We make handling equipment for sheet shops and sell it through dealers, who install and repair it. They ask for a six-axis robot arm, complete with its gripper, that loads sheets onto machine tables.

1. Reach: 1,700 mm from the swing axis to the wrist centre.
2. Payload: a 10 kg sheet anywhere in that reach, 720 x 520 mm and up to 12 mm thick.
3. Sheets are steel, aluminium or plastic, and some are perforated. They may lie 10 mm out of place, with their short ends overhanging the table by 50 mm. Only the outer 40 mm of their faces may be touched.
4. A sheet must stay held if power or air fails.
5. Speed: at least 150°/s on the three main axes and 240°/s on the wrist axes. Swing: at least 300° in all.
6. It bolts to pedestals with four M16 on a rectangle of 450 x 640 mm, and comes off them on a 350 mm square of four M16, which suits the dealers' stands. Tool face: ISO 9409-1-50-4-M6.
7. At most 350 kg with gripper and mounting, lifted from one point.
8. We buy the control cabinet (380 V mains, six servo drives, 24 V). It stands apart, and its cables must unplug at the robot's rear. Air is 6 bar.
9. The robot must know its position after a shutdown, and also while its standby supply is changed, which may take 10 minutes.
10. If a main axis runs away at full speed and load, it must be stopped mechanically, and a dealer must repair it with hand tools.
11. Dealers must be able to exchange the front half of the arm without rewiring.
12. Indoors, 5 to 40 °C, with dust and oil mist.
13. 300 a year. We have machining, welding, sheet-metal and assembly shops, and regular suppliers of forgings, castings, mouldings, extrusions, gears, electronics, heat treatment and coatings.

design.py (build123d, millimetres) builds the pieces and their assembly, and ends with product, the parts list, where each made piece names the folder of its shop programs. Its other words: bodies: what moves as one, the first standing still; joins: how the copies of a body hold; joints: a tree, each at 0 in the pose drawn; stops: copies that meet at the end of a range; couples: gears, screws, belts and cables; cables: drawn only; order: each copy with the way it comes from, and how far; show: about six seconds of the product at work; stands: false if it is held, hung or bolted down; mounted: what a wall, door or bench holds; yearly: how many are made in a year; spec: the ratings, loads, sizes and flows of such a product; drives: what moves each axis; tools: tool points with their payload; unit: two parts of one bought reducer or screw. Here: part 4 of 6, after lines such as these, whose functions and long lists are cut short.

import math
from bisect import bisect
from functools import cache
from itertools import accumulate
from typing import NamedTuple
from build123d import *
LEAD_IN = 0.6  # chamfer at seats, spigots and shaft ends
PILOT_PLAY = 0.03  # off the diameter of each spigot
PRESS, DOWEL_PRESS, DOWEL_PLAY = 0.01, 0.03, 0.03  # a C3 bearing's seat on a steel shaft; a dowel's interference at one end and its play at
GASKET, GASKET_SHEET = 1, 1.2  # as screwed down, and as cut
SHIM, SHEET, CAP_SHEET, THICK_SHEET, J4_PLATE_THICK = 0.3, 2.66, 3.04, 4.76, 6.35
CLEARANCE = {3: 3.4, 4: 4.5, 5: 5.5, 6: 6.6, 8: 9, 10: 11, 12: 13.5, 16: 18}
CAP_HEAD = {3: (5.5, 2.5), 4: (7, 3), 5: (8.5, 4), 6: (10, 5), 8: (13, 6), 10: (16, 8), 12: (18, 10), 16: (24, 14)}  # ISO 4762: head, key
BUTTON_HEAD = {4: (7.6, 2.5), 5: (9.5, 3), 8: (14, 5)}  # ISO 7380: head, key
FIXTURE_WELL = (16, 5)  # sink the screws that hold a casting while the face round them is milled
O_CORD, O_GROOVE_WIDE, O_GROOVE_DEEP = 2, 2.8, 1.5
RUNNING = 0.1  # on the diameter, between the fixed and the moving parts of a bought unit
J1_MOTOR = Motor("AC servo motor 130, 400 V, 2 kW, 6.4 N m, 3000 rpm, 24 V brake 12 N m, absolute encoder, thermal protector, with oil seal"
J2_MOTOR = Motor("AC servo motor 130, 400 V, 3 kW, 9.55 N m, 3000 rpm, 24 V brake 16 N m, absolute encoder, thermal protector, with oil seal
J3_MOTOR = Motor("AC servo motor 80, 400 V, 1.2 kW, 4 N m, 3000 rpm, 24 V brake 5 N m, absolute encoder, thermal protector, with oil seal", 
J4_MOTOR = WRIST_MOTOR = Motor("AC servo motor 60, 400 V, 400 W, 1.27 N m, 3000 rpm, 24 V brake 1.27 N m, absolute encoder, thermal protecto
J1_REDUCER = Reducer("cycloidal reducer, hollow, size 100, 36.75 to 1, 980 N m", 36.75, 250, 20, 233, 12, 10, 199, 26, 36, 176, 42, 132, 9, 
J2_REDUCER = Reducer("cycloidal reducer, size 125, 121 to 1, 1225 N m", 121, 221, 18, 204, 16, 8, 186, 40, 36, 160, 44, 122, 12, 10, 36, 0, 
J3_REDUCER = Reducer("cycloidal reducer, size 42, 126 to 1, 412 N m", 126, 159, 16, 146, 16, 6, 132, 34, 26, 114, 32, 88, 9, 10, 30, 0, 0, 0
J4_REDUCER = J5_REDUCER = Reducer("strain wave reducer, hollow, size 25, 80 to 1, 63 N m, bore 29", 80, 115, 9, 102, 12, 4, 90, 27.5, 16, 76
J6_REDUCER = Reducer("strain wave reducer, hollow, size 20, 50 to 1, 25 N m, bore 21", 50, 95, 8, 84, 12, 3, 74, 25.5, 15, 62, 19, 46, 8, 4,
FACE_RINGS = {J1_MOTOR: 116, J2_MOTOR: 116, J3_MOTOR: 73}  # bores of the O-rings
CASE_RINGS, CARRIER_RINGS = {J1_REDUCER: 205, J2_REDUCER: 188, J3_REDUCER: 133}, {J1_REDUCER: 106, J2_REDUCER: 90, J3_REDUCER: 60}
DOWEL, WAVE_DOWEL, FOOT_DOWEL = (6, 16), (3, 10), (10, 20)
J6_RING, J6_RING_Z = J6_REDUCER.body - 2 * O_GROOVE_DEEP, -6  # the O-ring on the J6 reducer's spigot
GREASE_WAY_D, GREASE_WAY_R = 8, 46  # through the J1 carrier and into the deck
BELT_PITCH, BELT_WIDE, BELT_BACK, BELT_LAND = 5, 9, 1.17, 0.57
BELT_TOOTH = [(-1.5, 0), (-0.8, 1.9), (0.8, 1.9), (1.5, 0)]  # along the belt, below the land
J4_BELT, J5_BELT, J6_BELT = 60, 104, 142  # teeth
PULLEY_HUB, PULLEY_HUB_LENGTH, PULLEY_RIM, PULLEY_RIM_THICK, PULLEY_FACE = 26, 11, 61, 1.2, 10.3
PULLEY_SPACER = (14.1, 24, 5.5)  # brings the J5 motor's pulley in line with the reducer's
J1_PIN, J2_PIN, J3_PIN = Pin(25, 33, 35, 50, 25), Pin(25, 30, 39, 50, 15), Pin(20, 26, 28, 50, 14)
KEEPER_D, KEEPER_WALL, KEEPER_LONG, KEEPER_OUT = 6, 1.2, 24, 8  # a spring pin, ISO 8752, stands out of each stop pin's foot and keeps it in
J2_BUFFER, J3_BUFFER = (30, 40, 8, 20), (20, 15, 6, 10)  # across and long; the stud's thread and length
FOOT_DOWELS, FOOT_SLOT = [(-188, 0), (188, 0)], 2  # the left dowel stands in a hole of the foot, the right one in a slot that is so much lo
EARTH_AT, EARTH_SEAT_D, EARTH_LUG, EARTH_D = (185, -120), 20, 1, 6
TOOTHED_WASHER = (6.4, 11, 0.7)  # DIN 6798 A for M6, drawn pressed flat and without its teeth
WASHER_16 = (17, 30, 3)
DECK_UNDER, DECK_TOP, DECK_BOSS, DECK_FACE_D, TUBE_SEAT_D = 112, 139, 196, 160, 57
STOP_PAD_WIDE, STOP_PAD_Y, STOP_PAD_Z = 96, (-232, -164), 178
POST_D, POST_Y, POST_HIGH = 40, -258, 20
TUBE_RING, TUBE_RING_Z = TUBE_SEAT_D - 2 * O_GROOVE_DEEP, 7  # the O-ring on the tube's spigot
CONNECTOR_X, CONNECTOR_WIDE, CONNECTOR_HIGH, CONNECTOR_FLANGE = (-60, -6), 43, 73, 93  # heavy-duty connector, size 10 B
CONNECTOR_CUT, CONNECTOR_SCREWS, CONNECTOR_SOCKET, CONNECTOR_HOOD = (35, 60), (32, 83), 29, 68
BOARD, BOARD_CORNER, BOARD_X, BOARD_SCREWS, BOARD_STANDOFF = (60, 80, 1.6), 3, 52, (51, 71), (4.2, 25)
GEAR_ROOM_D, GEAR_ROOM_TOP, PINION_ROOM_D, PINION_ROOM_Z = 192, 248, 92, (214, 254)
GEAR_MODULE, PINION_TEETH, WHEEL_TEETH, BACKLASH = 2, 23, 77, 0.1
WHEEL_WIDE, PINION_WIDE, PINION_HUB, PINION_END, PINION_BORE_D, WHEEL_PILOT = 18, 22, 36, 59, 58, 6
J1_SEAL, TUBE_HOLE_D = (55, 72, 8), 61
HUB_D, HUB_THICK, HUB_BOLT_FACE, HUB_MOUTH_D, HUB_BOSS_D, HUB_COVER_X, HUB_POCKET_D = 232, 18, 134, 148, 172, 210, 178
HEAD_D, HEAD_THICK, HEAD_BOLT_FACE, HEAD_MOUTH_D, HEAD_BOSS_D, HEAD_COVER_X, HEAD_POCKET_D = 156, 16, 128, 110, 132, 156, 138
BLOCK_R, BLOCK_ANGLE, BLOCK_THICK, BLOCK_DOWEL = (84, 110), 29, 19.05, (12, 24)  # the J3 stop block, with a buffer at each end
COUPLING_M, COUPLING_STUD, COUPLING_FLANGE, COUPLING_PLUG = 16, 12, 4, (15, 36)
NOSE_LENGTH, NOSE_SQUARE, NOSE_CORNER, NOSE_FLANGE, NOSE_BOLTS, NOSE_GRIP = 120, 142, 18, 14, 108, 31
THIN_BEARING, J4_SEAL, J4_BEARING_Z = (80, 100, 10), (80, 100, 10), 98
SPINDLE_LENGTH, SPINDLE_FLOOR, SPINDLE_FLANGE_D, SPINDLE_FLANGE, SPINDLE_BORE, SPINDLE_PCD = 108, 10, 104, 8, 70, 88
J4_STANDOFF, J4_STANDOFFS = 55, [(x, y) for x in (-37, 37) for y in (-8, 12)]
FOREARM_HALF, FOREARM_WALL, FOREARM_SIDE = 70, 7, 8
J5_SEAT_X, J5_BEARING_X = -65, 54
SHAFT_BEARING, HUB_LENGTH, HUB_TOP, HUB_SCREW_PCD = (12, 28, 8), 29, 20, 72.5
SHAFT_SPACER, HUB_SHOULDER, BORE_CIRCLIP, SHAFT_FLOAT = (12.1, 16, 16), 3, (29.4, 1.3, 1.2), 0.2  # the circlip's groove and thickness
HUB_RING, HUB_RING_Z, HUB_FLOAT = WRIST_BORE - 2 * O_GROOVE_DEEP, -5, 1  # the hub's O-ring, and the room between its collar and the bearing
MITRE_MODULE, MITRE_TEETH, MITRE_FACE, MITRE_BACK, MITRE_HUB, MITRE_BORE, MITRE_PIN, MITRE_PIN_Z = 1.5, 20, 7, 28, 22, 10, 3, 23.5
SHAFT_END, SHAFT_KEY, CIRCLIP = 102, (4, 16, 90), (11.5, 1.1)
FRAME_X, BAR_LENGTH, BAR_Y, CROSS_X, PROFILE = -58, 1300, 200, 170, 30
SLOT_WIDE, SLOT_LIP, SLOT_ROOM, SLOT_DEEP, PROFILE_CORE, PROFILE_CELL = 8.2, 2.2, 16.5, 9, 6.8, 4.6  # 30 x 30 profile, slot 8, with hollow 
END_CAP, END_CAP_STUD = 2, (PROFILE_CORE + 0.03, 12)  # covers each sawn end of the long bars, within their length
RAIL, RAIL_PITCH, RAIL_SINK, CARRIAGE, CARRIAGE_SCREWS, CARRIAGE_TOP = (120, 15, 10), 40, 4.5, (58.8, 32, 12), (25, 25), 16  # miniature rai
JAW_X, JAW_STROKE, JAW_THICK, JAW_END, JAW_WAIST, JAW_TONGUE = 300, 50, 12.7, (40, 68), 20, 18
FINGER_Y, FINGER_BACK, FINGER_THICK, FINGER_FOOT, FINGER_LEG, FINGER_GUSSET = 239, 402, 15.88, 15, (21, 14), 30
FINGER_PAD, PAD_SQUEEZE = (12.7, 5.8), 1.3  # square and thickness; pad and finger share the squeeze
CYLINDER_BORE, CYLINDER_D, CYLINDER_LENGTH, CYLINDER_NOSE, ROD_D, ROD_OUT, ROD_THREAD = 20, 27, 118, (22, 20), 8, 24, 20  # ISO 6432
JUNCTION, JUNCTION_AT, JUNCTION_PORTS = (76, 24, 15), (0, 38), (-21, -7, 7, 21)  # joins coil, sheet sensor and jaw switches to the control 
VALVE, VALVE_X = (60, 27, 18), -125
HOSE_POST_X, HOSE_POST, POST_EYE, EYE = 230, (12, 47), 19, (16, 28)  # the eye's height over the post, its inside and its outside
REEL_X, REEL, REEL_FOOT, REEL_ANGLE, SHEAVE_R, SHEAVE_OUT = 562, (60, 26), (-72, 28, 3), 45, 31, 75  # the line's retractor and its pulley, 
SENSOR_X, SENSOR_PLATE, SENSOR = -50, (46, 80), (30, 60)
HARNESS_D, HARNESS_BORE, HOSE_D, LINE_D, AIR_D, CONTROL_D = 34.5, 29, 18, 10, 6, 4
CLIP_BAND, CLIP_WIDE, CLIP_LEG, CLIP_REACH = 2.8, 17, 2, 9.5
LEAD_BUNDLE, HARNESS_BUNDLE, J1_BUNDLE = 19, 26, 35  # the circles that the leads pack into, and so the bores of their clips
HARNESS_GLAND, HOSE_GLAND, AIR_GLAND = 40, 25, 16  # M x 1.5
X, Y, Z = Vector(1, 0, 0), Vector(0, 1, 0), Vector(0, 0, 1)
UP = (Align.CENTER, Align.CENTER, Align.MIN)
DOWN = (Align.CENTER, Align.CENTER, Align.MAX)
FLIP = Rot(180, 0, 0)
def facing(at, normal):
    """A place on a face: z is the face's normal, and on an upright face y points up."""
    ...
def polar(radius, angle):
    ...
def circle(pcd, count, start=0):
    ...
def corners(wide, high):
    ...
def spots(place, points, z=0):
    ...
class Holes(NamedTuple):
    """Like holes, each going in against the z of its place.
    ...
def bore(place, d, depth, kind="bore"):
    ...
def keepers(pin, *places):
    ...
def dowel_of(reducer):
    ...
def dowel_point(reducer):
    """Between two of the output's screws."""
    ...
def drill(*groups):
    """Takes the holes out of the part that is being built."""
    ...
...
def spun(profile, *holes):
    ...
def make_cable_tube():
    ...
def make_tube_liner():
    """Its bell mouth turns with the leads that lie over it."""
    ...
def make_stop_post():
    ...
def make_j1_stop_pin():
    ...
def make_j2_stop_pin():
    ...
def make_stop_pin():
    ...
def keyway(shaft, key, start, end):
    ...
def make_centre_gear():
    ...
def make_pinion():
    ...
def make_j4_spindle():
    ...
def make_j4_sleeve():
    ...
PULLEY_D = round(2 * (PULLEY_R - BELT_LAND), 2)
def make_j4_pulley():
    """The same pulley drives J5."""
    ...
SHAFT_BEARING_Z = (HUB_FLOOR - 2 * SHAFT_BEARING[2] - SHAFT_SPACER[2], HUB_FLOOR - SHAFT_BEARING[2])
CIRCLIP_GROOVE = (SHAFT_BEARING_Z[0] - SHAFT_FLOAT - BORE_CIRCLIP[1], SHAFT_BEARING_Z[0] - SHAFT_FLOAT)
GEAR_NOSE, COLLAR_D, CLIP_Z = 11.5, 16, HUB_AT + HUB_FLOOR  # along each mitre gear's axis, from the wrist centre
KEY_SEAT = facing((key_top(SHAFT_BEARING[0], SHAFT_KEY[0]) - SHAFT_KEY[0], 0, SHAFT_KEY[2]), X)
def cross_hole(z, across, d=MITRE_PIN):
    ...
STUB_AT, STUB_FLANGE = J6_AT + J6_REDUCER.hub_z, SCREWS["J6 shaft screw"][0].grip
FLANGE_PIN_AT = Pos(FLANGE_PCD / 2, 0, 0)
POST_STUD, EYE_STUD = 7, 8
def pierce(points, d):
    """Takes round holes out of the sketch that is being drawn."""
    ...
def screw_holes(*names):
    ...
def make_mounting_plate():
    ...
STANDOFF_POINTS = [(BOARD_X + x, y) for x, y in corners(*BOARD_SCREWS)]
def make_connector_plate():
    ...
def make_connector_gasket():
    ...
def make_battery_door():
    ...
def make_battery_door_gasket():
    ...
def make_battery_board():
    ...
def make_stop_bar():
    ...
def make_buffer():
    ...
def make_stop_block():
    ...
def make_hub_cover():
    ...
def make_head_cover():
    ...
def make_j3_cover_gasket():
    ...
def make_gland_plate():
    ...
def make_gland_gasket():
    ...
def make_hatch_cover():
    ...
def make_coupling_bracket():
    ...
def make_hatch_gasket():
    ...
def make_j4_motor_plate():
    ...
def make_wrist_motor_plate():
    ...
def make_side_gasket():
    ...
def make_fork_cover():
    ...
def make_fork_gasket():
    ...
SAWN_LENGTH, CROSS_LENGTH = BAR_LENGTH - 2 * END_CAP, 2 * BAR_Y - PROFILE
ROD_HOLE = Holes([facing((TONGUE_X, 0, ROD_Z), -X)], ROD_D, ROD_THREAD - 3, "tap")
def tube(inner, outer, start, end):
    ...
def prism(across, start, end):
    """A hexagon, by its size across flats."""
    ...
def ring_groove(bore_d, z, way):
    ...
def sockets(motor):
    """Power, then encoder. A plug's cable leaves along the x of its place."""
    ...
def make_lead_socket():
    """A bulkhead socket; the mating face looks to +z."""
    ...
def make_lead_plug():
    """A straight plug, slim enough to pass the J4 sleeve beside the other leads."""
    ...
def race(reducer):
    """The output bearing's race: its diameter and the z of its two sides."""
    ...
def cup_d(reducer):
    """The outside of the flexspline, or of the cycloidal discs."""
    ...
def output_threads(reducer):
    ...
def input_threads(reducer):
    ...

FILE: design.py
def make_case(reducer):
    (ring, low, high), body, floor = race(reducer), reducer.body - PILOT_PLAY, 5 - reducer.rear
    mouth = reducer.shaft + (RUNNING if reducer.bore else 2)
    outside = broken([(0, -reducer.rear), (body, -reducer.rear), (body, 0), (reducer.od, 0), (reducer.od, reducer.flange), (body, reducer.flange), (body, reducer.front), (0, reducer.front)])
    inside = [(0, -reducer.rear), (mouth, -reducer.rear), (mouth, floor), (cup_d(reducer) + 0.4, floor), (cup_d(reducer) + 0.4, low - 0.05), (ring + RUNNING, low - 0.05)]
    inside += [(ring + RUNNING, high + 0.05), (reducer.out_d + RUNNING, high + 0.05), (reducer.out_d + RUNNING, reducer.front), (0, reducer.front)]
    with BuildPart() as case:
        revolve(turned(outside), Axis.Z)
        revolve(turned(inside), Axis.Z, mode=Mode.SUBTRACT)
        drill(Holes(spots(Pos(0, 0, reducer.flange), circle(reducer.pcd, reducer.holes)), CLEARANCE[reducer.screw], reducer.flange))
        if reducer in CASE_RINGS:
            add(ring_groove(CASE_RINGS[reducer], 0, 1), mode=Mode.SUBTRACT)
        if reducer == J6_REDUCER:
            add(tube(J6_RING, reducer.body, J6_RING_Z - O_GROOVE_WIDE / 2, J6_RING_Z + O_GROOVE_WIDE / 2), mode=Mode.SUBTRACT)
    return case.part


def make_output(reducer):
    """A cycloidal reducer's carrier, or a strain wave reducer's flexspline with its flange."""
    (ring, low, high), cup, floor, pilot = race(reducer), cup_d(reducer), 7 - reducer.rear, reducer.out_d - PILOT_PLAY
    seat = reducer.shaft + (RUNNING if reducer.bore else 1)
    hollow = [(seat, floor)] if reducer in CASE_RINGS else [(seat, low), (cup - 2, low), (cup - 2, floor)]
    centre = [(reducer.bore, reducer.out_z), (reducer.bore, low + 4), (seat, low + 4)] if reducer.bore else [(seat, reducer.out_z)]
    with BuildPart() as output:
        revolve(turned([*hollow, (cup, floor), (cup, low), (ring, low), (ring, high), (pilot, high), (pilot, reducer.out_z - LEAD_IN), (pilot - 2 * LEAD_IN, reducer.out_z), *centre]), Axis.Z)
        drill(output_threads(reducer), bore(Pos(0, 0, reducer.out_z) * dowel_point(reducer), dowel_of(reducer)[0] - DOWEL_PRESS, dowel_of(reducer)[1] / 2))
        if reducer == J1_REDUCER:
            drill(Holes(spots(Pos(0, 0, reducer.out_z), circle(2 * GREASE_WAY_R, 3)), GREASE_WAY_D, reducer.out_z - floor))
        if reducer in CARRIER_RINGS:
            add(ring_groove(CARRIER_RINGS[reducer], reducer.out_z, -1), mode=Mode.SUBTRACT)
    return output.part


def make_hollow_input(reducer):
    """The hollow input shaft; in a strain wave reducer it carries the wave generator."""
    floor, hub, top = 5.05 - reducer.rear, reducer.hub - PILOT_PLAY, race(reducer)[1] + 3.9
    if reducer in CASE_RINGS:
        pilot = reducer.shaft - PILOT_PLAY
        start, cam = [(reducer.bore, reducer.hub_z - WHEEL_PILOT), (pilot, reducer.hub_z - WHEEL_PILOT), (pilot, reducer.hub_z)], (reducer.shaft + 12, floor + 1.85)
    else:
        start, cam = [(reducer.bore, reducer.hub_z)], (cup_d(reducer) - 2.4, floor + 12)
    with BuildPart() as shaft:
        revolve(turned([*start, (hub, reducer.hub_z), (hub, -reducer.rear - RUNNING), (reducer.shaft, -reducer.rear - RUNNING), (reducer.shaft, floor), (cam[0], floor), cam, (reducer.shaft, cam[1]), (reducer.shaft, top), (reducer.bore, top)]), Axis.Z)
        drill(input_threads(reducer))
    return shaft.part


def make_input_gear(reducer, motor):
    """The sun gear that comes with a cycloidal reducer, bored for its motor; it lies in the motor's frame."""
    floor, seat = motor.shaft_length + 2, INPUT_SCREW_Z[reducer]
    with BuildPart() as gear:
        revolve(turned(broken([(motor.shaft, motor.shoulder), (reducer.shaft, motor.shoulder), (reducer.shaft, seat + 24), (12, seat + 24), (12, seat), (CLEARANCE[6], seat), (CLEARANCE[6], floor), (motor.shaft, floor)])), Axis.Z)
        add(keyway(motor.shaft, motor.key, 0, floor), mode=Mode.SUBTRACT)
    return gear.part


def set_screw_hole(shaft):
    return Holes([facing((0, PULLEY_HUB / 2, PULLEY_HUB_LENGTH / 2), Y)], 4, (PULLEY_HUB - shaft) / 2 + 0.5, "tap through")


def make_flanged_pulley(shaft, key):
    face = PULLEY_HUB_LENGTH + PULLEY_RIM_THICK
    end = face + PULLEY_FACE + PULLEY_RIM_THICK
    with BuildPart() as pulley:
        add(tube(shaft, PULLEY_D, face, face + PULLEY_FACE))
        extrude(pulley_grooves(), end, mode=Mode.SUBTRACT)
        add([tube(shaft, PULLEY_HUB, 0, face), tube(shaft, PULLEY_RIM, PULLEY_HUB_LENGTH, face), tube(shaft, PULLEY_RIM, face + PULLEY_FACE, end)])
        add(keyway(shaft, key, 0, end), mode=Mode.SUBTRACT)
        drill(set_screw_hole(shaft))
    return pulley.part


def make_pulley_spacer():
    with BuildPart() as spacer:
        add(tube(*PULLEY_SPACER[:2], 0, PULLEY_SPACER[2]))
        add(keyway(WRIST_MOTOR.shaft, WRIST_MOTOR.key, 0, PULLEY_SPACER[2]), mode=Mode.SUBTRACT)
    return spacer.part


def make_belt(teeth):
    """Round the driven pulley at the origin and the motor's pulley on +x."""
    run, half, wrap = belt_centres(teeth), teeth * BELT_PITCH / 2, PULLEY_R * math.pi / 2

    def at(s, out):
        hand, s = math.copysign(1, half - s % (2 * half)), half - abs(half - s % (2 * half))
        turn = (min(s, wrap) + max(s - wrap - run, 0)) / PULLEY_R
        return min(max(s - wrap, 0), run) - (PULLEY_R + out) * math.cos(turn), hand * (PULLEY_R + out) * math.sin(turn)

    with BuildPart() as belt:
        with BuildSketch():
            with BuildLine():
                for s in (wrap, -wrap - run):
                    Line(at(s, BELT_BACK), at(s + run, BELT_BACK))
                ThreePointArc(*[at(s, BELT_BACK) for s in (-wrap, 0, wrap)])
                ThreePointArc(*[at(s, BELT_BACK) for s in (wrap + run, half, -wrap - run)])
            make_face()
            Polygon(*[at(k * BELT_PITCH + s, -BELT_LAND - deep) for k in range(teeth) for s, deep in BELT_TOOTH][::-1], align=None, mode=Mode.SUBTRACT)
        extrude(amount=BELT_WIDE / 2, both=True)
    return belt.part


def make_mitre_gear():
    """The cones' apex is the origin, and the hub lies toward +z."""
    radius = MITRE_MODULE * MITRE_TEETH / 2
    cone = radius * math.sqrt(2)
    inner, flank = 1 - MITRE_FACE / cone, involute(MITRE_MODULE, MITRE_TEETH * math.sqrt(2), BACKLASH)
    flank = [(flank[0][0] - 0.5, flank[0][1]), *flank]
    back = [Vector(u / math.sqrt(2), v, 2 * radius - u / math.sqrt(2)) for hand in (-1, 1) for u, v in (polar(r, hand * a) for r, a in flank[::hand])]
    root = (cone - 1.25 * MITRE_MODULE) / math.sqrt(2) - 0.05
    heel = 2 * radius - root
    with BuildPart() as gear:
        revolve(turned([(MITRE_BORE, heel * inner), (2 * root * inner, heel * inner), (2 * root, heel), (MITRE_HUB, 2 * radius - MITRE_HUB / 2), (MITRE_HUB, MITRE_BACK), (MITRE_BORE, MITRE_BACK)]), Axis.Z)
        with PolarLocations(0, MITRE_TEETH):
            add(Solid.make_loft([Wire.make_polygon([p * size for p in back]) for size in (inner, 0.99)], ruled=True))
        drill(cross_hole(MITRE_PIN_Z, MITRE_HUB))
    return gear.part


# ================================================================ standard parts
@cache
def make_screw(standard, m, length):
    if standard == "ISO7380":
        (head, key), high = BUTTON_HEAD[m], 0.55 * m
        crown = [(head, 0.15 * high), (0.85 * head, 0.6 * high), (0.45 * head, high)]
    else:
        (head, key), high = CAP_HEAD[m], m
        crown = [(head, 0.9 * m), (0.9 * head, m)]
    with BuildPart() as screw:
        revolve(turned([(0, -length), (0.8 * m, -length), (m, 0.1 * m - length), (m, 0), (head, 0), *crown, (0, high)]), Axis.Z)
        add(prism(key, 0.45 * high, high), mode=Mode.SUBTRACT)
    return screw.part


def make_set_screw(m, length, key):
    """A screw without a head, or a taper plug; its top lies on z = 0."""
    with BuildPart() as screw:
        revolve(turned([(0, -length), (0.7 * m, -length), (m, 0.15 * m - length), (m, 0), (0, 0)]), Axis.Z)
        add(prism(key, -length / 2, 0), mode=Mode.SUBTRACT)
    return screw.part


def make_nut(m, across, high):
    with BuildPart() as nut:
        add(prism(across, 0, high))
        add(rod(Location(), m, 0, high), mode=Mode.SUBTRACT)
    return nut.part


def make_ring(inner, outer, high):
    """A washer, a spacer, a spring pin or one ring of a bearing."""
    with BuildPart() as ring:
        add(tube(inner, outer, 0, high))
    return ring.part


def make_bearing_ring(size, outer):
    """The inner ring carries the balls, drawn as one band that runs in the outer ring's groove."""
    bore_d, od, wide = size
    low, high = bore_d + 0.32 * (od - bore_d), od - 0.32 * (od - bore_d)
    band = [(low, 0.3 * wide), (high + 1.5, 0.3 * wide), (high + 1.5, 0.7 * wide), (low, 0.7 * wide)]
    groove = [(high, 0.7 * wide + 0.03), (high + 1.5 + RUNNING / 2, 0.7 * wide + 0.03), (high + 1.5 + RUNNING / 2, 0.3 * wide - 0.03), (high, 0.3 * wide - 0.03)]
    return spun([(high, 0), (od, 0), (od, wide), (high, wide), *groove] if outer else [(bore_d, 0), (low, 0), *band, (low, wide), (bore_d, wide)])


def make_shaft_seal(size):
    """The air side lies on z = 0; the lip is drawn into the shaft."""
    shaft, od, wide = size
    return spun([(shaft + 1, 0), (od, 0), (od, wide), (od - 3, wide), (od - 3, 2), (shaft + 6, 2), (shaft + 5, 0.8 * wide), (shaft + 2, 0.8 * wide), (shaft - 0.3, 0.6 * wide), (shaft - 0.3, 0.5 * wide)])


def make_o_ring(bore_d):
    with BuildPart() as ring:
        Torus((bore_d + O_CORD) / 2, O_CORD / 2)
    return ring.part


def make_dowel(size):
    return spun(broken([(0, 0), (size[0], 0), size, (0, size[1])]))


def make_key():
    with BuildPart() as key:
        with BuildSketch():
            SlotOverall(SHAFT_KEY[1], SHAFT_KEY[0], rotation=90)
        extrude(amount=SHAFT_KEY[0])
    return key.part


def make_circlip():
    with BuildPart() as clip:
        with BuildSketch():
            with Locations((0, 0.3)):
                Circle(CIRCLIP[0] / 2 + 1.5)
            with Locations((-3.2, -6.6), (3.2, -6.6)):
                Circle(1.7)
            Circle(CIRCLIP[0] / 2, mode=Mode.SUBTRACT)
            Rectangle(3.3, 10, align=(Align.CENTER, Align.MAX), mode=Mode.SUBTRACT)
        extrude(amount=1)
    return clip.part


def make_bore_circlip():
    groove, _, thick = BORE_CIRCLIP
    with BuildPart() as clip:
        with BuildSketch():
            Circle(groove / 2)
            with Locations((0, -0.6)):
                Circle(groove / 2 - 2.3, mode=Mode.SUBTRACT)
            with Locations((-4.7, -11.2), (4.7, -11.2)):
                Circle(2.2)
            Rectangle(5.4, groove, align=(Align.CENTER, Align.MAX), mode=Mode.SUBTRACT)
        extrude(amount=thick)
    return clip.part


def make_rubber_buffer(size):
    """Rubber bonded to a steel plate with a stud."""
    d, high, m, stud_length = size
    return spun([(0, -stud_length), (m, -stud_length), (m, 0), (d, 0), (d, high - 1.5), (d - 3, high), (0, high)])


STANDOFF_THREAD = Holes([Pos(0, 0, J4_STANDOFF)], 5, 10, "tap through")


def make_j4_standoff():
    with BuildPart() as standoff:
        add([prism(8, 0, J4_STANDOFF), rod(Location(), 5, -8, 0)])
        drill(STANDOFF_THREAD)
    return standoff.part


def make_grease_nipple():
    with BuildPart() as nipple:
        revolve(turned([(0, -5.5), (10, -5.5), (10, 0), (7, 0), (7, 4), (4.8, 6), (6.5, 8.3), (4.2, 10.5), (0, 10.5)]), Axis.Z)
        add(prism(11, 0, 3))
    return nipple.part


def clip_eye(d):
    """The middle of a P-clip's loop, from its screw; the bundle runs along y."""
    return Pos(-d / 2 - CLIP_REACH, 0, d / 2 + CLIP_BAND)


def make_p_clip(d):
    eye = clip_eye(d).position
    with BuildPart() as clip:
        with BuildSketch(Plane.XZ):
            with Locations((eye.X, eye.Z)):
                Circle(d / 2 + CLIP_BAND)
            Polygon((eye.X, -0.0), (7.5, 0), (7.5, CLIP_LEG), (eye.X, CLIP_LEG), align=None)
            with Locations((eye.X, eye.Z)):
                Circle(d / 2, mode=Mode.SUBTRACT)
        extrude(amount=CLIP_WIDE / 2, both=True)
        drill(bore(Pos(0, 0, CLIP_LEG), 6.4, CLIP_LEG, "drill"))
    return clip.part


EYE_THREAD = Holes([FLIP], 6, EYE_STUD + 1, "tap through")


def make_eye_nut():
    """The lines pass along x."""
    with BuildPart() as eye:
        with Locations(facing((0, 0, POST_EYE), X)):
            Torus(sum(EYE) / 4, (EYE[1] - EYE[0]) / 4)
        Cone(HOSE_POST[0] / 2 + 1.5, HOSE_POST[0] / 2 - 0.5, POST_EYE - EYE[0] / 2 - 1, align=UP)
        drill(EYE_THREAD)
    return eye.part


LUG_END = facing((0, -19, 5.2), -Y)

def make_earth_lug():
    with BuildPart() as lug:
        with BuildSketch():
            Circle(6)
            Rectangle(7, 9, align=(Align.CENTER, Align.MAX))
            pierce([(0, 0)], 6.4)
        extrude(amount=EARTH_LUG)
        with Locations((0, -8, 0)):
            Box(6, 2, LUG_END.position.Z, align=UP)
        add(rod(LUG_END, EARTH_D + 1, -12, 0))
    return lug.part


def make_finger_pad():
    with BuildPart() as pad:
        with BuildSketch():
            RectangleRounded(FINGER_PAD[0], FINGER_PAD[0], 2)
        extrude(amount=FINGER_PAD[1], taper=10)
    return pad.part


def make_conduit_fitting():
    """It latches on the harness's corrugated conduit; the entry thread points to -z."""
    m, high = HARNESS_GLAND, HARNESS_GLAND + 3
    with BuildPart() as fitting:
        revolve(turned([(0, -9), (m, -9), (m, 0), (HARNESS_D + 8, 0), (HARNESS_D + 8, high - 4), (HARNESS_D + 5, high), (0, high)]), Axis.Z)
        add(prism(m + 6, 0, 7))
        add([rod(Location(), HARNESS_BORE + 1, -9, high), rod(Location(), HARNESS_D, 7, high)], mode=Mode.SUBTRACT)
    return fitting.part


def make_gland(m, cable):
    """Body and dome nut; the entry thread points to -z."""
    with BuildPart() as gland:
        revolve(turned([(0, -9), (m, -9), (m, 0), (m + 1, 0), (m + 1, 0.8 * m), (cable + 3, m + 3), (0, m + 3)]), Axis.Z)
        add([prism(m + 4, 0, 6), prism(m + 4, 10, 0.8 * m)])
        add(rod(Location(), cable, -9, m + 3), mode=Mode.SUBTRACT)
    return gland.part


CONNECTOR_INSERT, LEVER_SPAN = 20, CONNECTOR_HIGH - 24


def locking_pins():
    return [rod(facing((0, y, 6), X), 4, -CONNECTOR_WIDE / 2 - 3, CONNECTOR_WIDE / 2 + 3) for y in (-LEVER_SPAN / 2, LEVER_SPAN / 2)]


def make_connector_socket():
    with BuildPart() as socket:
        with BuildSketch():
            RectangleRounded(CONNECTOR_WIDE, CONNECTOR_FLANGE, 4)
            screw_holes("Connector screw")
        extrude(amount=SCREWS["Connector screw"][0].grip)
        with BuildSketch():
            RectangleRounded(CONNECTOR_WIDE, CONNECTOR_HIGH, 5)
        extrude(amount=CONNECTOR_SOCKET)
        with BuildSketch():
            RectangleRounded(CONNECTOR_CUT[0] - 1, CONNECTOR_CUT[1] - 2, 2)
        extrude(amount=-CONNECTOR_INSERT)
        with GridLocations(CONNECTOR_WIDE + 2, LEVER_SPAN, 2, 2):  # the locking levers, shut over the hood's pins; their pivots are left out
            with Locations((0, 0, 12)):
                Box(2, 12, CONNECTOR_SOCKET, align=UP)
        add([Pos(0, 0, CONNECTOR_SOCKET) * pin for pin in locking_pins()], mode=Mode.SUBTRACT)
    return socket.part


def make_connector_hood():
    with BuildPart() as hood:
        with BuildSketch():
            RectangleRounded(CONNECTOR_WIDE, CONNECTOR_HIGH, 5)
        extrude(amount=CONNECTOR_HOOD, taper=2)
        fillet(hood.edges().group_by(Axis.Z)[-1], 2.5)
        with Locations((0, 0, CONNECTOR_HOOD)):
            add([prism(30, 0, 7), rod(Location(), 28, 0, 24)])
        add(locking_pins())
    return hood.part


def slot_nut_thread(m):
    return Holes([Pos(0, 0, 1.6)], m, 5.8, "tap through")


def make_slot_nut(m):
    """Its shoulders lie on z = 0, and the slot runs along x."""
    with BuildPart() as nut:
        with BuildSketch(Plane.YZ):
            Polygon((-6.2, -4.2), (6.2, -4.2), (8, -2.4), (8, 0), (3.9, 0), (3.9, 1.6), (-3.9, 1.6), (-3.9, 0), (-8, 0), (-8, -2.4), align=None)
        extrude(amount=3.9, both=True)
        drill(slot_nut_thread(m))
    return nut.part


def make_end_cap():
    """It lies on the bar's end at z = 0. Its stud is drawn without the ribs that grip in the profile's core"""
    with BuildPart() as cap:
        with BuildSketch():
            RectangleRounded(PROFILE, PROFILE, 1)
        extrude(amount=END_CAP)
        fillet(cap.edges().group_by(Axis.Z)[-1], 0.8)
        Cylinder(END_CAP_STUD[0] / 2, END_CAP_STUD[1], align=DOWN)
        chamfer(cap.edges().group_by(Axis.Z)[0], LEAD_IN)
    return cap.part


def rail_outline(play=0.0):
    half, high = RAIL[1] / 2 + play, RAIL[2] + play
    edge = [(half, 0), (half, 6.5), (half - 1, 7.5), (half, 8.5), (half, high)]
    return Plane.YZ * Face(Wire.make_polygon(edge + [(-y, z) for y, z in edge[::-1]]))


def make_rail():
    places = spots(Pos(0, 0, RAIL[2]), [(x, 0) for x in (-RAIL_PITCH, 0, RAIL_PITCH)])
    with BuildPart() as rail:
        extrude(rail_outline(), RAIL[0] / 2, both=True)
        drill(Holes(places, 6, RAIL_SINK, "bore"), Holes(places, CLEARANCE[3], RAIL[2]))
    return rail.part


CARRIAGE_THREADS = Holes(spots(Pos(0, 0, CARRIAGE_TOP), corners(*CARRIAGE_SCREWS)), 3, 4, "tap through")


def make_carriage():
    with BuildPart() as carriage:
        with Locations((0, 0, CARRIAGE_TOP)):
            Box(*CARRIAGE, align=DOWN)
        extrude(rail_outline(RUNNING / 2), CARRIAGE[0], both=True, mode=Mode.SUBTRACT)
        drill(CARRIAGE_THREADS)
    return carriage.part


CYLINDER_CAP, CYLINDER_BARREL, PISTON, AIR_PORT = 16, 21.3, 14, (9.73, 0.907)  # the ports are G1/8
CYLINDER_PORTS = Holes([facing((0, 1.5 - CYLINDER_D / 2, -z), -Y) for z in (CYLINDER_CAP / 2, CYLINDER_LENGTH - CYLINDER_CAP / 2)], AIR_PORT[0], 6.5, "tap through", AIR_PORT[1])
PISTON_FRONT = (JAW_STROKE + PISTON - CYLINDER_LENGTH) / 2  # at the end of the stroke


def make_cylinder():
    rear = -CYLINDER_LENGTH
    with BuildPart() as cylinder:
        revolve(turned([
            (0, rear), (CYLINDER_D, rear), (CYLINDER_D, rear + CYLINDER_CAP), (CYLINDER_BARREL, rear + CYLINDER_CAP),
            (CYLINDER_BARREL, -CYLINDER_CAP), (CYLINDER_D, -CYLINDER_CAP), (CYLINDER_D, 0), (CYLINDER_NOSE[0], 0), CYLINDER_NOSE, (0, CYLINDER_NOSE[1]),
        ]), Axis.Z)
        add(rod(facing((0, 0, rear + CYLINDER_CAP / 2), Y), CYLINDER_CAP - 1, 0, CYLINDER_D - 4))  # the end lock's cap
        add([rod(Location(), CYLINDER_BORE, PISTON_FRONT - PISTON - JAW_STROKE, PISTON_FRONT), rod(Location(), ROD_D + RUNNING, PISTON_FRONT, CYLINDER_NOSE[1])], mode=Mode.SUBTRACT)
        add([rod(place, 15.2, 0, 2) for place in CYLINDER_PORTS.at], mode=Mode.SUBTRACT)
        drill(CYLINDER_PORTS)
    return cylinder.part


SWITCH, SWITCH_AT = (10, 8, 24), PISTON_FRONT - JAW_STROKE - PISTON / 2  # over the piston of a shut jaw
SWITCH_OUTLET = facing((CYLINDER_BARREL / 2 + SWITCH[0] - 3, 0, -SWITCH[2] / 2), -Z)


def make_jaw_switch():
    with BuildPart() as switch:
        add(tube(CYLINDER_BARREL, CYLINDER_BARREL + 1.6, -4, 4))
        with Locations((CYLINDER_BARREL / 2 + 0.3, 0, 0)):
            Box(*SWITCH, align=(Align.MIN, Align.CENTER, Align.CENTER))
    return switch.part


def make_piston_rod():
    """Drawn in."""
    front = PISTON_FRONT - JAW_STROKE
    return spun([(0, front - PISTON), (CYLINDER_BORE - RUNNING, front - PISTON), (CYLINDER_BORE - RUNNING, front), (ROD_D, front), (ROD_D, ROD_OUT + ROD_THREAD), (0, ROD_OUT + ROD_THREAD)])


ELBOW_OUTLET = Pos(19, 0, 13)


def make_air_elbow():
    with BuildPart() as elbow:
        add([rod(Location(), AIR_PORT[0], -5.5, 0), prism(13, 0, 5), rod(Location(), 9, 0, ELBOW_OUTLET.position.Z)])
        add(rod(facing(ELBOW_OUTLET.position, X), 10.4, -25, 0))
    return elbow.part


VALVE_OUTLETS = [facing((x + dx, VALVE[1] / 2 + 20, VALVE[2] / 2), Y) for x in (-9.5, 9.5) for dx in (-3.5, 3.5)]
VALVE_COIL = facing((VALVE[0] / 2 + 38, 0, VALVE[2] / 2), X)
COIL_PLUG, COIL_INSERT, COIL_THREAD = (15.5, 22), (11, 19), Holes([VALVE_COIL], 3, 7, "tap")  # EN 175301-803, form C
VALVE_INLET = facing((0, -VALVE[1] / 2 - 20, VALVE[2] / 2), -Y)


def make_valve():
    """With its coil, two twin outlets, the non-return inlet fitting and two silencers."""
    with BuildPart() as valve:
        with BuildSketch():
            Rectangle(*VALVE[:2])
            with Locations((VALVE[0] / 2, 0)):
                Rectangle(VALVE_COIL.position.X - VALVE[0] / 2, VALVE[1] - 3, align=(Align.MIN, Align.CENTER))
            screw_holes("Valve screw")
        extrude(amount=VALVE[2])
        add([rod(place, 8, -20, 0) for place in VALVE_OUTLETS] + [rod(VALVE_INLET, 14, -20, 0)])
        add([rod(VALVE_INLET * Pos(x, 0, 0), 11, -20, -8) for x in (-16, 16)])
        drill(COIL_THREAD)
    return valve.part


def make_coil_plug():
    """The hood, with the entry for its lead."""
    with BuildPart() as plug:
        with BuildSketch():
            RectangleRounded(COIL_PLUG[0], COIL_PLUG[0], 2)
        extrude(amount=COIL_PLUG[1])
        add([make_coil_contacts(), rod(facing((0, 0, COIL_PLUG[1] / 2), -X), CONTROL_D + 0.2, 0, COIL_PLUG[0])], mode=Mode.SUBTRACT)
    return plug.part


def make_coil_contacts():
    """The plug's terminals round its captive screw."""
    with BuildPart() as contacts:
        Box(COIL_INSERT[0], *COIL_INSERT, align=UP)
        add([rod(Location(), COIL_THREAD.d, 2 - COIL_THREAD.depth, COIL_PLUG[1]), rod(Location(), 5.5, COIL_PLUG[1], COIL_PLUG[1] + 2)])
    return contacts.part


JUNCTION_OUTLETS, JUNCTION_INLET = spots(Pos(0, 0, JUNCTION[2] + 22), [(x, 0) for x in JUNCTION_PORTS]), facing((JUNCTION[0] / 2 + 10, 0, JUNCTION[2] / 2), X)


def make_gripper_box():
    """With its four plugs and the cord grip of the control cable."""
    with BuildPart() as box:
        with BuildSketch():
            RectangleRounded(*JUNCTION[:2], 3)
            screw_holes("Box screw")
        extrude(amount=JUNCTION[2])
        add([rod(place, 9.5, -23, 0) for place in JUNCTION_OUTLETS] + [rod(JUNCTION_INLET, 9, -11, 0)])
    return box.part


def make_line_retractor():
    with BuildPart() as reel:
        with BuildSketch():
            with Locations((sum(REEL_FOOT[:2]) / 2, 0)):
                RectangleRounded(REEL_FOOT[1] - REEL_FOOT[0], REEL[1] + 2, 4)
            screw_holes("Retractor screw")
        extrude(amount=REEL_FOOT[2])
        add([rod(REEL_AXIS, REEL[0], -REEL[1] / 2, REEL[1] / 2), rod(REEL_AXIS * facing((0, 0, 0), X), 12, 0, REEL[0] / 2 + 2)])
    return reel.part


def make_line_pulley():
    """The sheave between its cheeks, and the swivel that the cord holds against the retractor's mouth. Cord and sheave are drawn at rest."""
    gap, rim = LINE_D / 2 + 0.5, SHEAVE_R + LINE_D / 2 + 1
    with BuildPart() as pulley:
        add([rod(Location(), 2 * rim, hand * gap, hand * (gap + 2)) for hand in (-1, 1)] + [rod(Location(), 2 * SHEAVE_R - LINE_D - 0.4, -gap, gap)])
        with Locations((REEL[0] / 2 + 2 - SHEAVE_OUT, 0, 0)):
            Box(10, 12, 2 * gap + 4, align=(Align.MIN, Align.CENTER, Align.CENTER))
        add(tube(2 * SHEAVE_R - LINE_D, 2 * rim, -gap, gap), mode=Mode.SUBTRACT)
    return pulley.part


def make_sensor():
    """It looks along +z."""
    return spun(broken([(0, -SENSOR[1] / 2 - 12), (12, -SENSOR[1] / 2 - 12), (12, -SENSOR[1] / 2), (SENSOR[0], -SENSOR[1] / 2), (SENSOR[0], SENSOR[1] / 2), (0, SENSOR[1] / 2)]))


# ================================================================ where each copy stands
def on(body, *places):
    return [(body, FRAMES[body] * place) for place in places]


def on_jaws(body, *places):
    """The same places at the right and at the left jaw; `body` is the tool, or None for the jaws themselves."""
    return [(body or jaw, FRAMES[jaw] * place) for jaw in ("right jaw", "left jaw") for place in places]


def ring_seat(z, way):
    """An O-ring on the floor of a groove that goes in from the face z."""
    return Pos(0, 0, z + way * (O_GROOVE_DEEP - O_CORD / 2))


def under_heads(name, thick):
    return [(screws.body, FRAMES[screws.body] * head * Pos(0, 0, -thick)) for screws in SCREWS[name] for head in screws.heads]


def slot_nuts(name, turn=0):
    return [(body, place * Rot(0, 0, turn)) for body, place in under_heads(name, SCREWS[name][0].grip + SLOT_LIP)]


MOTOR_PLACES = {  # the motor, the body that carries it, its rotor's body, its flange, and how it is turned there
    "J1 motor": [(J1_MOTOR, "turntable", "J1 rotor", J1_MOTOR_SEAT * FLIP, 180)],
    "J2 motor": [(J2_MOTOR, "turntable", "J2 rotor", J2_MOTOR_SEAT * FLIP, 0)],
    "J3 motor": [(J3_MOTOR, "elbow", "J3 rotor", J3_MOTOR_SEAT * FLIP, 180)],
    "J4 motor": [(J4_MOTOR, "elbow", "J4 rotor", J4_PLATE_SEAT, 180)],
    "Wrist motor": [(WRIST_MOTOR, "forearm", rotor, seat, turn) for rotor, seat, turn in zip(("J5 rotor", "J6 rotor"), WRIST_MOTOR_SEATS, (0, 90))],
}
REDUCER_PLACES = {  # the reducer, its seat, and the bodies of its case, its output and its input
    "J1 reducer": (J1_REDUCER, BASE * J1_SEAT, "turntable", "base", "J1 input"),
    "J2 reducer": (J2_REDUCER, BASE * J2_SEAT, "turntable", "lower arm", "J2 rotor"),
    "J3 reducer": (J3_REDUCER, ELBOW_FRAME * J3_SEAT, "elbow", "lower arm", "J3 rotor"),
    "J4 reducer": (J4_REDUCER, ELBOW_FRAME * J4_SEAT, "elbow", "forearm", "J4 input"),
    "J5 reducer": (J5_REDUCER, FORE * J5_SEAT, "forearm", "wrist", "J5 input"),
    "J6 reducer": (J6_REDUCER, WRIST * J6_SEAT, "wrist", "tool", "J6 input"),
}
OUTPUT_FACES = {name: FRAMES[screws.body] * screws.seat for name, (screws,) in zip(REDUCER_PLACES, [SCREWS[n] for n in ("J1 carrier screw", "J2 carrier screw", "J3 carrier screw", "J4 output screw", "J5 output screw", "Flange screw")])}
PLUGS = [(motor.sockets[k], body, FRAMES[body] * seat * Rot(0, 0, turn) * sockets(motor)[k].at[0]) for units in MOTOR_PLACES.values() for motor, body, _, seat, turn in units for k in (0, 1)]
BEVEL_AXIS = on_hub(0)
COUPLINGS = on("elbow", *[COUPLING_SEAT * place for place in COUPLING_PLACES])
OUTPUT_DOWELS = [(units[3], OUTPUT_FACES[name] * dowel_point(units[0]) * Pos(0, 0, -dowel_of(units[0])[1] / 2)) for name, units in REDUCER_PLACES.items()]
MOTOR_PULLEYS = [(rotor, FRAMES[rotor] * seat * Pos(0, 0, motor.shoulder + PULLEY_SPACER[2] * (rotor == "J5 rotor"))) for name in ("J4 motor", "Wrist motor") for motor, _, rotor, seat, _ in MOTOR_PLACES[name]]
SHAFT_PULLEY = on("J6 shaft", BEVEL_AXIS * Pos(0, 0, FOREARM_HALF + WRIST_MOTOR.shoulder))
MITRE_GEARS = on("J6 shaft", BEVEL_AXIS) + on("J6 input", J6_STUB_SEAT * Pos(0, 0, STUB_AT) * FLIP)
THIN_BEARINGS = [ELBOW_FRAME * J4_SEAT * Pos(0, 0, J4_BEARING_Z), FORE * on_hub(J5_BEARING_X)]
SHAFT_BEARINGS = [HUB_SEAT * Pos(0, 0, z) for z in SHAFT_BEARING_Z]
BELT_X = WRIST_MOTOR.shoulder + BELT_Z
SHEAVE = REEL_SEAT * REEL_AXIS * Pos(SHEAVE_OUT, 0, 0)
PLACES = {
    "Mounting plate": [("base", Location())],
    "Base": on("base", Location()),
    "Earth lug": on("base", LUG_SEAT),
    "Earth lock washer": under_heads("Earth screw", TOOTHED_WASHER[2]),
    "Cable tube": on("base", Pos(0, 0, DECK_UNDER)),
    "Tube O-ring": on("base", Pos(0, 0, DECK_UNDER + TUBE_RING_Z)),
    "Connector gasket": on("base", PANEL_SEAT),
    "Connector plate": on("base", PANEL_PLATE),
    "Connector socket": on("base", *[PANEL_PLATE * Pos(x, 0, THICK_SHEET) for x in CONNECTOR_X]),
    "Connector hood": on("base", *[PANEL_PLATE * Pos(x, 0, THICK_SHEET + CONNECTOR_SOCKET) for x in CONNECTOR_X]),
    "Board standoff": on("base", *[place * FLIP for place in spots(PANEL_PLATE, STANDOFF_POINTS, THICK_SHEET)]),
    "Battery board": on("base", BOARD_SEAT * FLIP * Pos(0, 0, -BOARD[2])),
    "Battery door gasket": on("base", DOOR_SEAT),
    "Battery door": on("base", DOOR_SEAT * Pos(0, 0, GASKET)),
    "Foot dowel": on("base", *spots(Location(), FOOT_DOWELS, -FOOT_DOWEL[1] / 2)),
    "Bundle clip": on("base", BUNDLE_CLIP_SEAT),
    "Foot washer": under_heads("Foot bolt", WASHER_16[2]),
    "Stop post": on("base", Pos(0, POST_Y, STOP_PAD_Z - POST_HIGH)),
    "Stop bar": on("base", STOP_BAR_SEAT),
    "Buffer": on("base", J1_BUFFER_SEAT),
    "J1 stop pin": on("base", J1_PIN_SEAT),
    "J2 buffer": on("turntable", *J2_BUFFER_SEATS),
    "Turntable": on("turntable", Location()),
    "Tube seal": on("turntable", Pos(0, 0, GEAR_ROOM_TOP + J1_SEAL[2] + 1) * FLIP),
    "Tube liner": on("turntable", LINER_SEAT),
    "Lead clip": on("turntable", *LEAD_CLIP_SEATS) + on("forearm", WRIST_CLIP_SEAT) + on("elbow", LOOP_CLIP_SEAT),
    "Harness lead clip": on("turntable", GRIP_SEAT),
    "Centre gear": on("J1 input", WHEEL_SEAT),
    "Pinion": on("J1 rotor", J1_MOTOR_SEAT * FLIP),
    "Pinion washer": under_heads("Pinion screw, thread lock", PINION_WASHER[2]),
    "Grease nipple": on("turntable", J1_PORTS[0], J2_PORTS[0]) + on("elbow", J3_PORTS[0]) + on("wrist", WRIST_PORTS[0]),
    "Grease plug": on("turntable", J1_PORTS[1], J2_PORTS[1]) + on("elbow", J3_PORTS[1], *[place * Pos(0, 0, -FIXTURE_WELL[1]) for place in J3_DRAINS])
    + on("base", DRAIN_SEAT * Pos(0, 0, -4)) + on("lower arm", *ARM_PORTS) + on("wrist", WRIST_PORTS[1]),
    "Access plug": on("elbow", *ACCESS_SEATS),
    "Harness clip": on("turntable", CLIP_SEAT) + on("lower arm", *ARM_CLIP_SEATS[0]),
    "Hose clip": on("turntable", EAR_SEAT) + on("lower arm", *ARM_CLIP_SEATS[1]) + on("elbow", ELBOW_CLIP_SEAT),
    "Lower arm": on("lower arm", Location()),
    "Hub cover": on("lower arm", on_hub(HUB_COVER_X)),
    "Head cover": on("lower arm", on_head(HEAD_COVER_X)),
    "J2 stop pin": on("lower arm", J2_PIN_SEAT),
    "Stop pin": on("elbow", *J3_PIN_SEATS),
    "Keeper pin": on("base", *keepers(J1_PIN, J1_PIN_SEAT)) + on("lower arm", *keepers(J2_PIN, J2_PIN_SEAT)) + on("elbow", *keepers(J3_PIN, *J3_PIN_SEATS)),
    "Stop block": on("lower arm", BLOCK_SEAT),
    "Block dowel": on("lower arm", BLOCK_SEAT * BLOCK_DOWEL_AT * Pos(0, 0, -BLOCK_DOWEL[1] / 2)),
    "Elbow buffer": on("lower arm", *[BLOCK_SEAT * end for end in BLOCK_ENDS]),
    "Elbow housing": on("elbow", Location()),
    "J3 cover gasket": on("elbow", CUP_SEAT),
    "J3 motor cover": on("elbow", CUP_SEAT * Pos(0, 0, GASKET)),
    "Hatch gasket": on("elbow", HATCH_SEAT),
    "Hatch cover": on("elbow", HATCH_SEAT * Pos(0, 0, GASKET)),
    "Coupling bracket": on("elbow", COUPLING_SEAT),
    "Wrist signal socket": COUPLINGS[:1],
    "Wrist power socket": COUPLINGS[1:],
    "Wrist signal plug": [(body, place * Pos(0, 0, COUPLING_FLANGE)) for body, place in COUPLINGS[:1]],
    "Wrist power plug": [(body, place * Pos(0, 0, COUPLING_FLANGE)) for body, place in COUPLINGS[1:]],
    "Gland gasket": on("elbow", GLAND_SEAT),
    "Gland plate": on("elbow", GLAND_PLATE_SEAT),
    "Harness gland": on("elbow", GLAND_PLATE_SEAT * Pos(0, 0, SHEET)),
    "Gland locknut": on("elbow", GLAND_PLATE_SEAT * FLIP),
    "J4 housing": on("elbow", J4_SEAT),
    "Dowel": on("elbow", *spots(J4_SEAT, DOWEL_POINTS, -DOWEL[1] / 2 + 1)) + on("tool", FLANGE_PIN_AT * Pos(0, 0, BAR_TOP)) + OUTPUT_DOWELS[:3],
    "Wrist dowel": OUTPUT_DOWELS[3:],
    "J4 standoff": on("elbow", *spots(J4_SEAT * Pos(0, J4_CENTRES, 0) * NOSE_REAR, J4_STANDOFFS)),
    "J4 motor plate": on("elbow", J4_PLATE_SEAT),
    "J4 pulley": on("J4 input", J4_PULLEY_SEAT),
    "J4 belt": on("elbow", J4_PLATE_SEAT * Pos(0, -J4_CENTRES, J4_MOTOR.shoulder + BELT_Z) * Rot(0, 0, 90)),
    "Spindle seal": on("elbow", J4_SEAT * Pos(0, 0, NOSE_LENGTH) * FLIP),
    "Thin bearing outer ring": list(zip(("elbow", "forearm"), THIN_BEARINGS)),
    "Thin bearing inner ring": list(zip(("forearm", "wrist"), THIN_BEARINGS)),
    "J4 spindle": on("forearm", J4_OUTPUT),
    "J4 sleeve": on("forearm", J4_OUTPUT * Pos(0, 0, SPINDLE_FLOOR)),
    "Forearm": on("forearm", Location()),
    "Fork gasket": on("forearm", FORK_SEAT),
    "Fork cover": on("forearm", FORK_SEAT * Pos(0, 0, GASKET)),
    "Wrist motor plate": on("forearm", *WRIST_MOTOR_SEATS),
    "Motor pulley": MOTOR_PULLEYS,
    "Pulley spacer": on("J5 rotor", WRIST_MOTOR_SEATS[0] * Pos(0, 0, WRIST_MOTOR.shoulder)),
    "Shaft pulley": SHAFT_PULLEY,
    "Set screw": [(body, place * facing((0, shaft / 2 + 6, PULLEY_HUB_LENGTH / 2), Y)) for pulleys, shaft in ((MOTOR_PULLEYS, WRIST_MOTOR.shaft), (SHAFT_PULLEY, SHAFT_BEARING[0])) for body, place in pulleys],
    "J5 pulley": on("J5 input", J5_PULLEY_SEAT),
    "J5 belt": on("forearm", LEFT_SIDE * Pos(0, 0, BELT_X + PULLEY_SPACER[2])),
    "J6 belt": on("forearm", RIGHT_SIDE * Pos(0, 0, BELT_X) * Rot(0, 0, 180)),
    "Side gasket": on("forearm", RIGHT_SIDE, on_hub(-FOREARM_HALF - GASKET)),
    "Right cover": on("forearm", RIGHT_SIDE * Pos(0, 0, GASKET)),
    "Left cover": on("forearm", LEFT_SIDE * Pos(0, 0, GASKET)),
    "Hose gland": on("forearm", HOSE_IN),
    "Air line gland": on("forearm", HOSE_OUT),
    "Wrist body": on("wrist", Location()),
    "Wrist hub": on("wrist", HUB_SEAT),
    "Hub shim": on("wrist", HUB_FACE),
    "Hub O-ring": on("wrist", HUB_SEAT * Pos(0, 0, HUB_RING_Z)),
    "J6 shim": on("wrist", J6_FACE),
    "J6 O-ring": on("wrist", J6_SEAT * Pos(0, 0, J6_RING_Z)),
    "Shaft bearing outer ring": on("wrist", *SHAFT_BEARINGS),
    "Shaft bearing inner ring": on("J6 shaft", *SHAFT_BEARINGS),
    "Bevel shaft": on("J6 shaft", BEVEL_AXIS),
    "Bearing spacer": on("J6 shaft", SHAFT_BEARINGS[0] * Pos(0, 0, SHAFT_BEARING[2])),
    "Bore circlip": on("wrist", HUB_SEAT * Pos(0, 0, CIRCLIP_GROOVE[0])),

    "Circlip": on("J6 shaft", BEVEL_AXIS * Pos(0, 0, CLIP_Z)),
    "Shaft key": on("J6 shaft", BEVEL_AXIS * KEY_SEAT),
    "Mitre gear": MITRE_GEARS,
    "Spring pin": [(body, place * facing((-MITRE_HUB / 2 + 1, 0, MITRE_PIN_Z), X)) for body, place in MITRE_GEARS],
    "J6 input shaft": on("J6 input", J6_STUB_SEAT),
    "Tool flange": on("tool", Location()),
    "Adapter plate": on("tool", Location()),
    "Long bar": on("tool", *[Pos(FRAME_X, y, BAR_TOP - PROFILE / 2) * Rot(0, 0, turn) for y, turn in ((-BAR_Y, 180), (BAR_Y, 0))]),
    "Cross bar": on("tool", *[Pos(FRAME_X + x, 0, BAR_TOP - PROFILE / 2) * Rot(0, 0, 90) for x in (-CROSS_X, CROSS_X)]),
    "End cap": on("tool", *[facing((FRAME_X + hand * SAWN_LENGTH / 2, y, BAR_TOP - PROFILE / 2), X * hand) for y in (-BAR_Y, BAR_Y) for hand in (-1, 1)]),
    "Slot nut M5": slot_nuts("Frame screw", 90) + slot_nuts("Bracket screw, thread lock", 90) + slot_nuts("Sensor plate screw") + on("tool", HOSE_POST_SEAT * Pos(0, 0, -SLOT_LIP)) + slot_nuts("Retractor screw"),
    "Slot nut M6": slot_nuts("Line clip screw", 90)[1:],
    "Slot nut M3": slot_nuts("Rail screw"),
    "Rail": on_jaws("tool", *RAIL_SEATS),
    "Carriage": on_jaws(None, *RAIL_SEATS),
    "Jaw bar": on_jaws(None, Location()),
    "Finger": on_jaws(None, *FINGER_PLACES),
    "Finger pad": on_jaws(None, *[facing((MOUTH_BACK, y, MOUTH_MIDDLE), -X) for y in (-FINGER_Y, FINGER_Y)]),
    "Corner guide": on_jaws(None, *CORNER_SEATS),
    "Cylinder bracket": on_jaws("tool", Pos(CROSS_X, 0, BAR_UNDER)),
    "Cylinder": on_jaws("tool", CYLINDER_SEAT),
    "Jaw switch": [("tool", frame * CYLINDER_SEAT * Pos(0, 0, SWITCH_AT) * Rot(0, 0, turn)) for frame, turn in zip(JAWS, (0, 180))],
    "Cylinder nut": on_jaws("tool", CYLINDER_SEAT * Pos(0, 0, CAP_SHEET)),
    "Piston rod": on_jaws(None, CYLINDER_SEAT * Pos(0, 0, JAW_STROKE / 2)),
    "Rod nut": on_jaws(None, *ROD_HOLE.at),
    "Air elbow": on_jaws("tool", *[CYLINDER_SEAT * port * Rot(0, 0, -90) for port in CYLINDER_PORTS.at]),
    "Valve": on("tool", VALVE_SEAT),
    "Coil plug": on("tool", VALVE_SEAT * VALVE_COIL),
    "Coil contacts": on("tool", VALVE_SEAT * VALVE_COIL),
    "Hose post": on("tool", HOSE_POST_SEAT),
    "Eye nut": on("tool", EYE_SEAT),
    "Line clip": on("tool", LINE_CLIP_SEAT, BAR_CLIP_SEAT),
    "Line retractor": on("tool", REEL_SEAT),
    "Line pulley": on("tool", SHEAVE),
    "Gripper box": on("tool", JUNCTION_SEAT),
    "Sensor plate": on("tool", SENSOR_SEAT),
    "Sheet sensor": on("tool", SENSOR_SEAT * Pos(*SENSOR_AT, 12)),
    "Sensor nut": on("tool", SENSOR_SEAT * Pos(*SENSOR_AT, 0) * FLIP, SENSOR_SEAT * Pos(*SENSOR_AT, CAP_SHEET)),
    "Power plug": [(body, place) for d, body, place in PLUGS if d == 23],
    "Encoder plug": [(body, place) for d, body, place in PLUGS if d == 17],
    "Small plug": [(body, place) for d, body, place in PLUGS if d == 12],
    "Small encoder plug": [(body, place) for d, body, place in PLUGS if d == 8],
}
for name, units in MOTOR_PLACES.items():
    for part in ("stator", "brake", "encoder"):
        PLACES[f"{name} {part}"] = [(body, FRAMES[body] * seat * Rot(0, 0, turn)) for _, body, _, seat, turn in units]
    PLACES[f"{name} rotor"] = [(rotor, FRAMES[body] * seat) for _, body, rotor, seat, _ in units]
    if units[0][0] in FACE_RINGS:
        PLACES[f"{name} O-ring"] = [(body, place * ring_seat(0, 1)) for body, place in PLACES[f"{name} stator"]]
for name, (reducer, seat, case_body, output_body, input_body) in REDUCER_PLACES.items():
    PLACES[f"{name} case"] = [(case_body, seat)]
    PLACES[f"{name} output"] = [(output_body, OUTPUT_FACES[name] * Pos(0, 0, -reducer.out_z))]
    if reducer in CASE_RINGS:
        PLACES[f"{name} case O-ring"] = [(case_body, seat * ring_seat(0, 1))]
        PLACES[f"{name} output O-ring"] = [(output_body, seat * ring_seat(reducer.out_z, -1))]
    PLACES[f"{name} input"] = [(input_body, seat)] if reducer.bore else PLACES[f"{name[:2]} motor rotor"]
PLACES["J1 reducer input"] = on("J1 input", J1_INPUT)
PLACES["J6 reducer input"] = on("J6 input", J6_INPUT)
PLACES |= {name: under_heads(name, 0) for name in SCREWS}


def copies(name, piece):
    return [place * piece for _, place in PLACES[name]]


def screws(name):
    first = SCREWS[name][0]
    return copies(name, make_screw(first.standard, first.m, first.length))


if __name__ == "__main__":
    assembly = Compound(children=[
        *copies("Mounting plate", make_mounting_plate()),  # Mounting plate
        *copies("Base", make_base()),  # Base
        *copies("Earth lug", make_earth_lug()),  # Earth lug
        *copies("Earth lock washer", make_ring(*TOOTHED_WASHER)),  # Earth lock washer
        *copies("Cable tube", make_cable_tube()),  # Cable tube
        *copies("Tube O-ring", make_o_ring(TUBE_RING)),  # Tube O-ring
        *copies("Connector gasket", make_connector_gasket()),  # Connector gasket
        *copies("Connector plate", make_connector_plate()),  # Connector plate
        *copies("Connector socket", make_connector_socket()),  # Connector socket
        *copies("Connector hood", make_connector_hood()),  # Connector hood
        *copies("Board standoff", make_ring(3, *BOARD_STANDOFF)),  # Board standoff
        *copies("Battery board", make_battery_board()),  # Battery board
        *copies("Battery door gasket", make_battery_door_gasket()),  # Battery door gasket
        *copies("Battery door", make_battery_door()),  # Battery door
        *copies("Foot dowel", make_dowel(FOOT_DOWEL)),  # Foot dowel
        *copies("Bundle clip", make_p_clip(J1_BUNDLE)),  # Bundle clip
        *copies("Foot washer", make_ring(*WASHER_16)),  # Foot washer
        *copies("Stop post", make_stop_post()),  # Stop post
        *copies("Stop bar", make_stop_bar()),  # Stop bar
        *copies("Buffer", make_buffer()),  # Buffer
        *copies("J1 stop pin", make_j1_stop_pin()),  # J1 stop pin
        *copies("J2 buffer", make_rubber_buffer(J2_BUFFER)),  # J2 buffer
        *copies("Turntable", make_turntable()),  # Turntable
        *copies("Tube seal", make_shaft_seal(J1_SEAL)),  # Tube seal
        *copies("Tube liner", make_tube_liner()),  # Tube liner
        *copies("Lead clip", make_p_clip(LEAD_BUNDLE)),  # Lead clip
        *copies("Harness lead clip", make_p_clip(HARNESS_BUNDLE)),  # Harness lead clip
        *copies("Centre gear", make_centre_gear()),  # Centre gear
        *copies("Pinion", make_pinion()),  # Pinion
        *copies("Pinion washer", make_ring(*PINION_WASHER)),  # Pinion washer
        *copies("Grease nipple", make_grease_nipple()),  # Grease nipple
        *copies("Grease plug", make_set_screw(10, 8, 5)),  # Grease plug
        *copies("Access plug", make_set_screw(10, 8, 5)),  # Access plug
        *copies("Harness clip", make_p_clip(HARNESS_D)),  # Harness clip
        *copies("Hose clip", make_p_clip(HOSE_D)),  # Hose clip
        *copies("Lower arm", make_lower_arm()),  # Lower arm
        *copies("Hub cover", make_hub_cover()),  # Hub cover
        *copies("Head cover", make_head_cover()),  # Head cover
        *copies("J2 stop pin", make_j2_stop_pin()),  # J2 stop pin
        *copies("Stop pin", make_stop_pin()),  # Stop pin
        *copies("Keeper pin", make_ring(KEEPER_D - 2 * KEEPER_WALL, KEEPER_D, KEEPER_LONG)),  # Keeper pin
        *copies("Stop block", make_stop_block()),  # Stop block
        *copies("Block dowel", make_dowel(BLOCK_DOWEL)),  # Block dowel
        *copies("Elbow buffer", make_rubber_buffer(J3_BUFFER)),  # Elbow buffer
        *copies("Elbow housing", make_elbow_housing()),  # Elbow housing
        *copies("J3 cover gasket", make_j3_cover_gasket()),  # J3 cover gasket
        *copies("J3 motor cover", make_j3_motor_cover()),  # J3 motor cover
        *copies("Hatch gasket", make_hatch_gasket()),  # Hatch gasket
        *copies("Hatch cover", make_hatch_cover()),  # Hatch cover
        *copies("Coupling bracket", make_coupling_bracket()),  # Coupling bracket
        *copies("Wrist signal socket", make_lead_socket()),  # Wrist signal socket
        *copies("Wrist power socket", make_lead_socket()),  # Wrist power socket
        *copies("Wrist signal plug", make_lead_plug()),  # Wrist signal plug
        *copies("Wrist power plug", make_lead_plug()),  # Wrist power plug
        *copies("Gland gasket", make_gland_gasket()),  # Gland gasket
        *copies("Gland plate", make_gland_plate()),  # Gland plate
        *copies("Harness gland", make_conduit_fitting()),  # Harness gland
        *copies("Gland locknut", make_nut(HARNESS_GLAND, HARNESS_GLAND + 6, 6)),  # Gland locknut
        *copies("J4 housing", make_j4_housing()),  # J4 housing
        *copies("Dowel", make_dowel(DOWEL)),  # Dowel
        *copies("Wrist dowel", make_dowel(WAVE_DOWEL)),  # Wrist dowel
        *copies("J4 standoff", make_j4_standoff()),  # J4 standoff
        *copies("J4 motor plate", make_j4_motor_plate()),  # J4 motor plate
        *copies("J4 pulley", make_j4_pulley()),  # J4 pulley
        *copies("J4 belt", make_belt(J4_BELT)),  # J4 belt
        *copies("Spindle seal", make_shaft_seal(J4_SEAL)),  # Spindle seal
        *copies("Thin bearing outer ring", make_bearing_ring(THIN_BEARING, True)),  # Thin bearing outer ring
        *copies("Thin bearing inner ring", make_bearing_ring(THIN_BEARING, False)),  # Thin bearing inner ring
        *copies("J4 spindle", make_j4_spindle()),  # J4 spindle
        *copies("J4 sleeve", make_j4_sleeve()),  # J4 sleeve
        *copies("Forearm", make_forearm()),  # Forearm
        *copies("Fork gasket", make_fork_gasket()),  # Fork gasket
        *copies("Fork cover", make_fork_cover()),  # Fork cover
        *copies("Wrist motor plate", make_wrist_motor_plate()),  # Wrist motor plate
        *copies("Motor pulley", make_flanged_pulley(WRIST_MOTOR.shaft, WRIST_MOTOR.key)),  # Motor pulley
        *copies("Pulley spacer", make_pulley_spacer()),  # Pulley spacer
        *copies("Shaft pulley", make_flanged_pulley(SHAFT_BEARING[0], SHAFT_KEY[0])),  # Shaft pulley
        *copies("Set screw", make_set_screw(4, 6, 2)),  # Set screw
        *copies("J5 pulley", make_j4_pulley()),  # J5 pulley
        *copies("J5 belt", make_belt(J5_BELT)),  # J5 belt
        *copies("J6 belt", make_belt(J6_BELT)),  # J6 belt
        *copies("Side gasket", make_side_gasket()),  # Side gasket
        *copies("Right cover", make_right_cover()),  # Right cover
        *copies("Left cover", make_left_cover()),  # Left cover
        *copies("Hose gland", make_gland(HOSE_GLAND, HOSE_D)),  # Hose gland
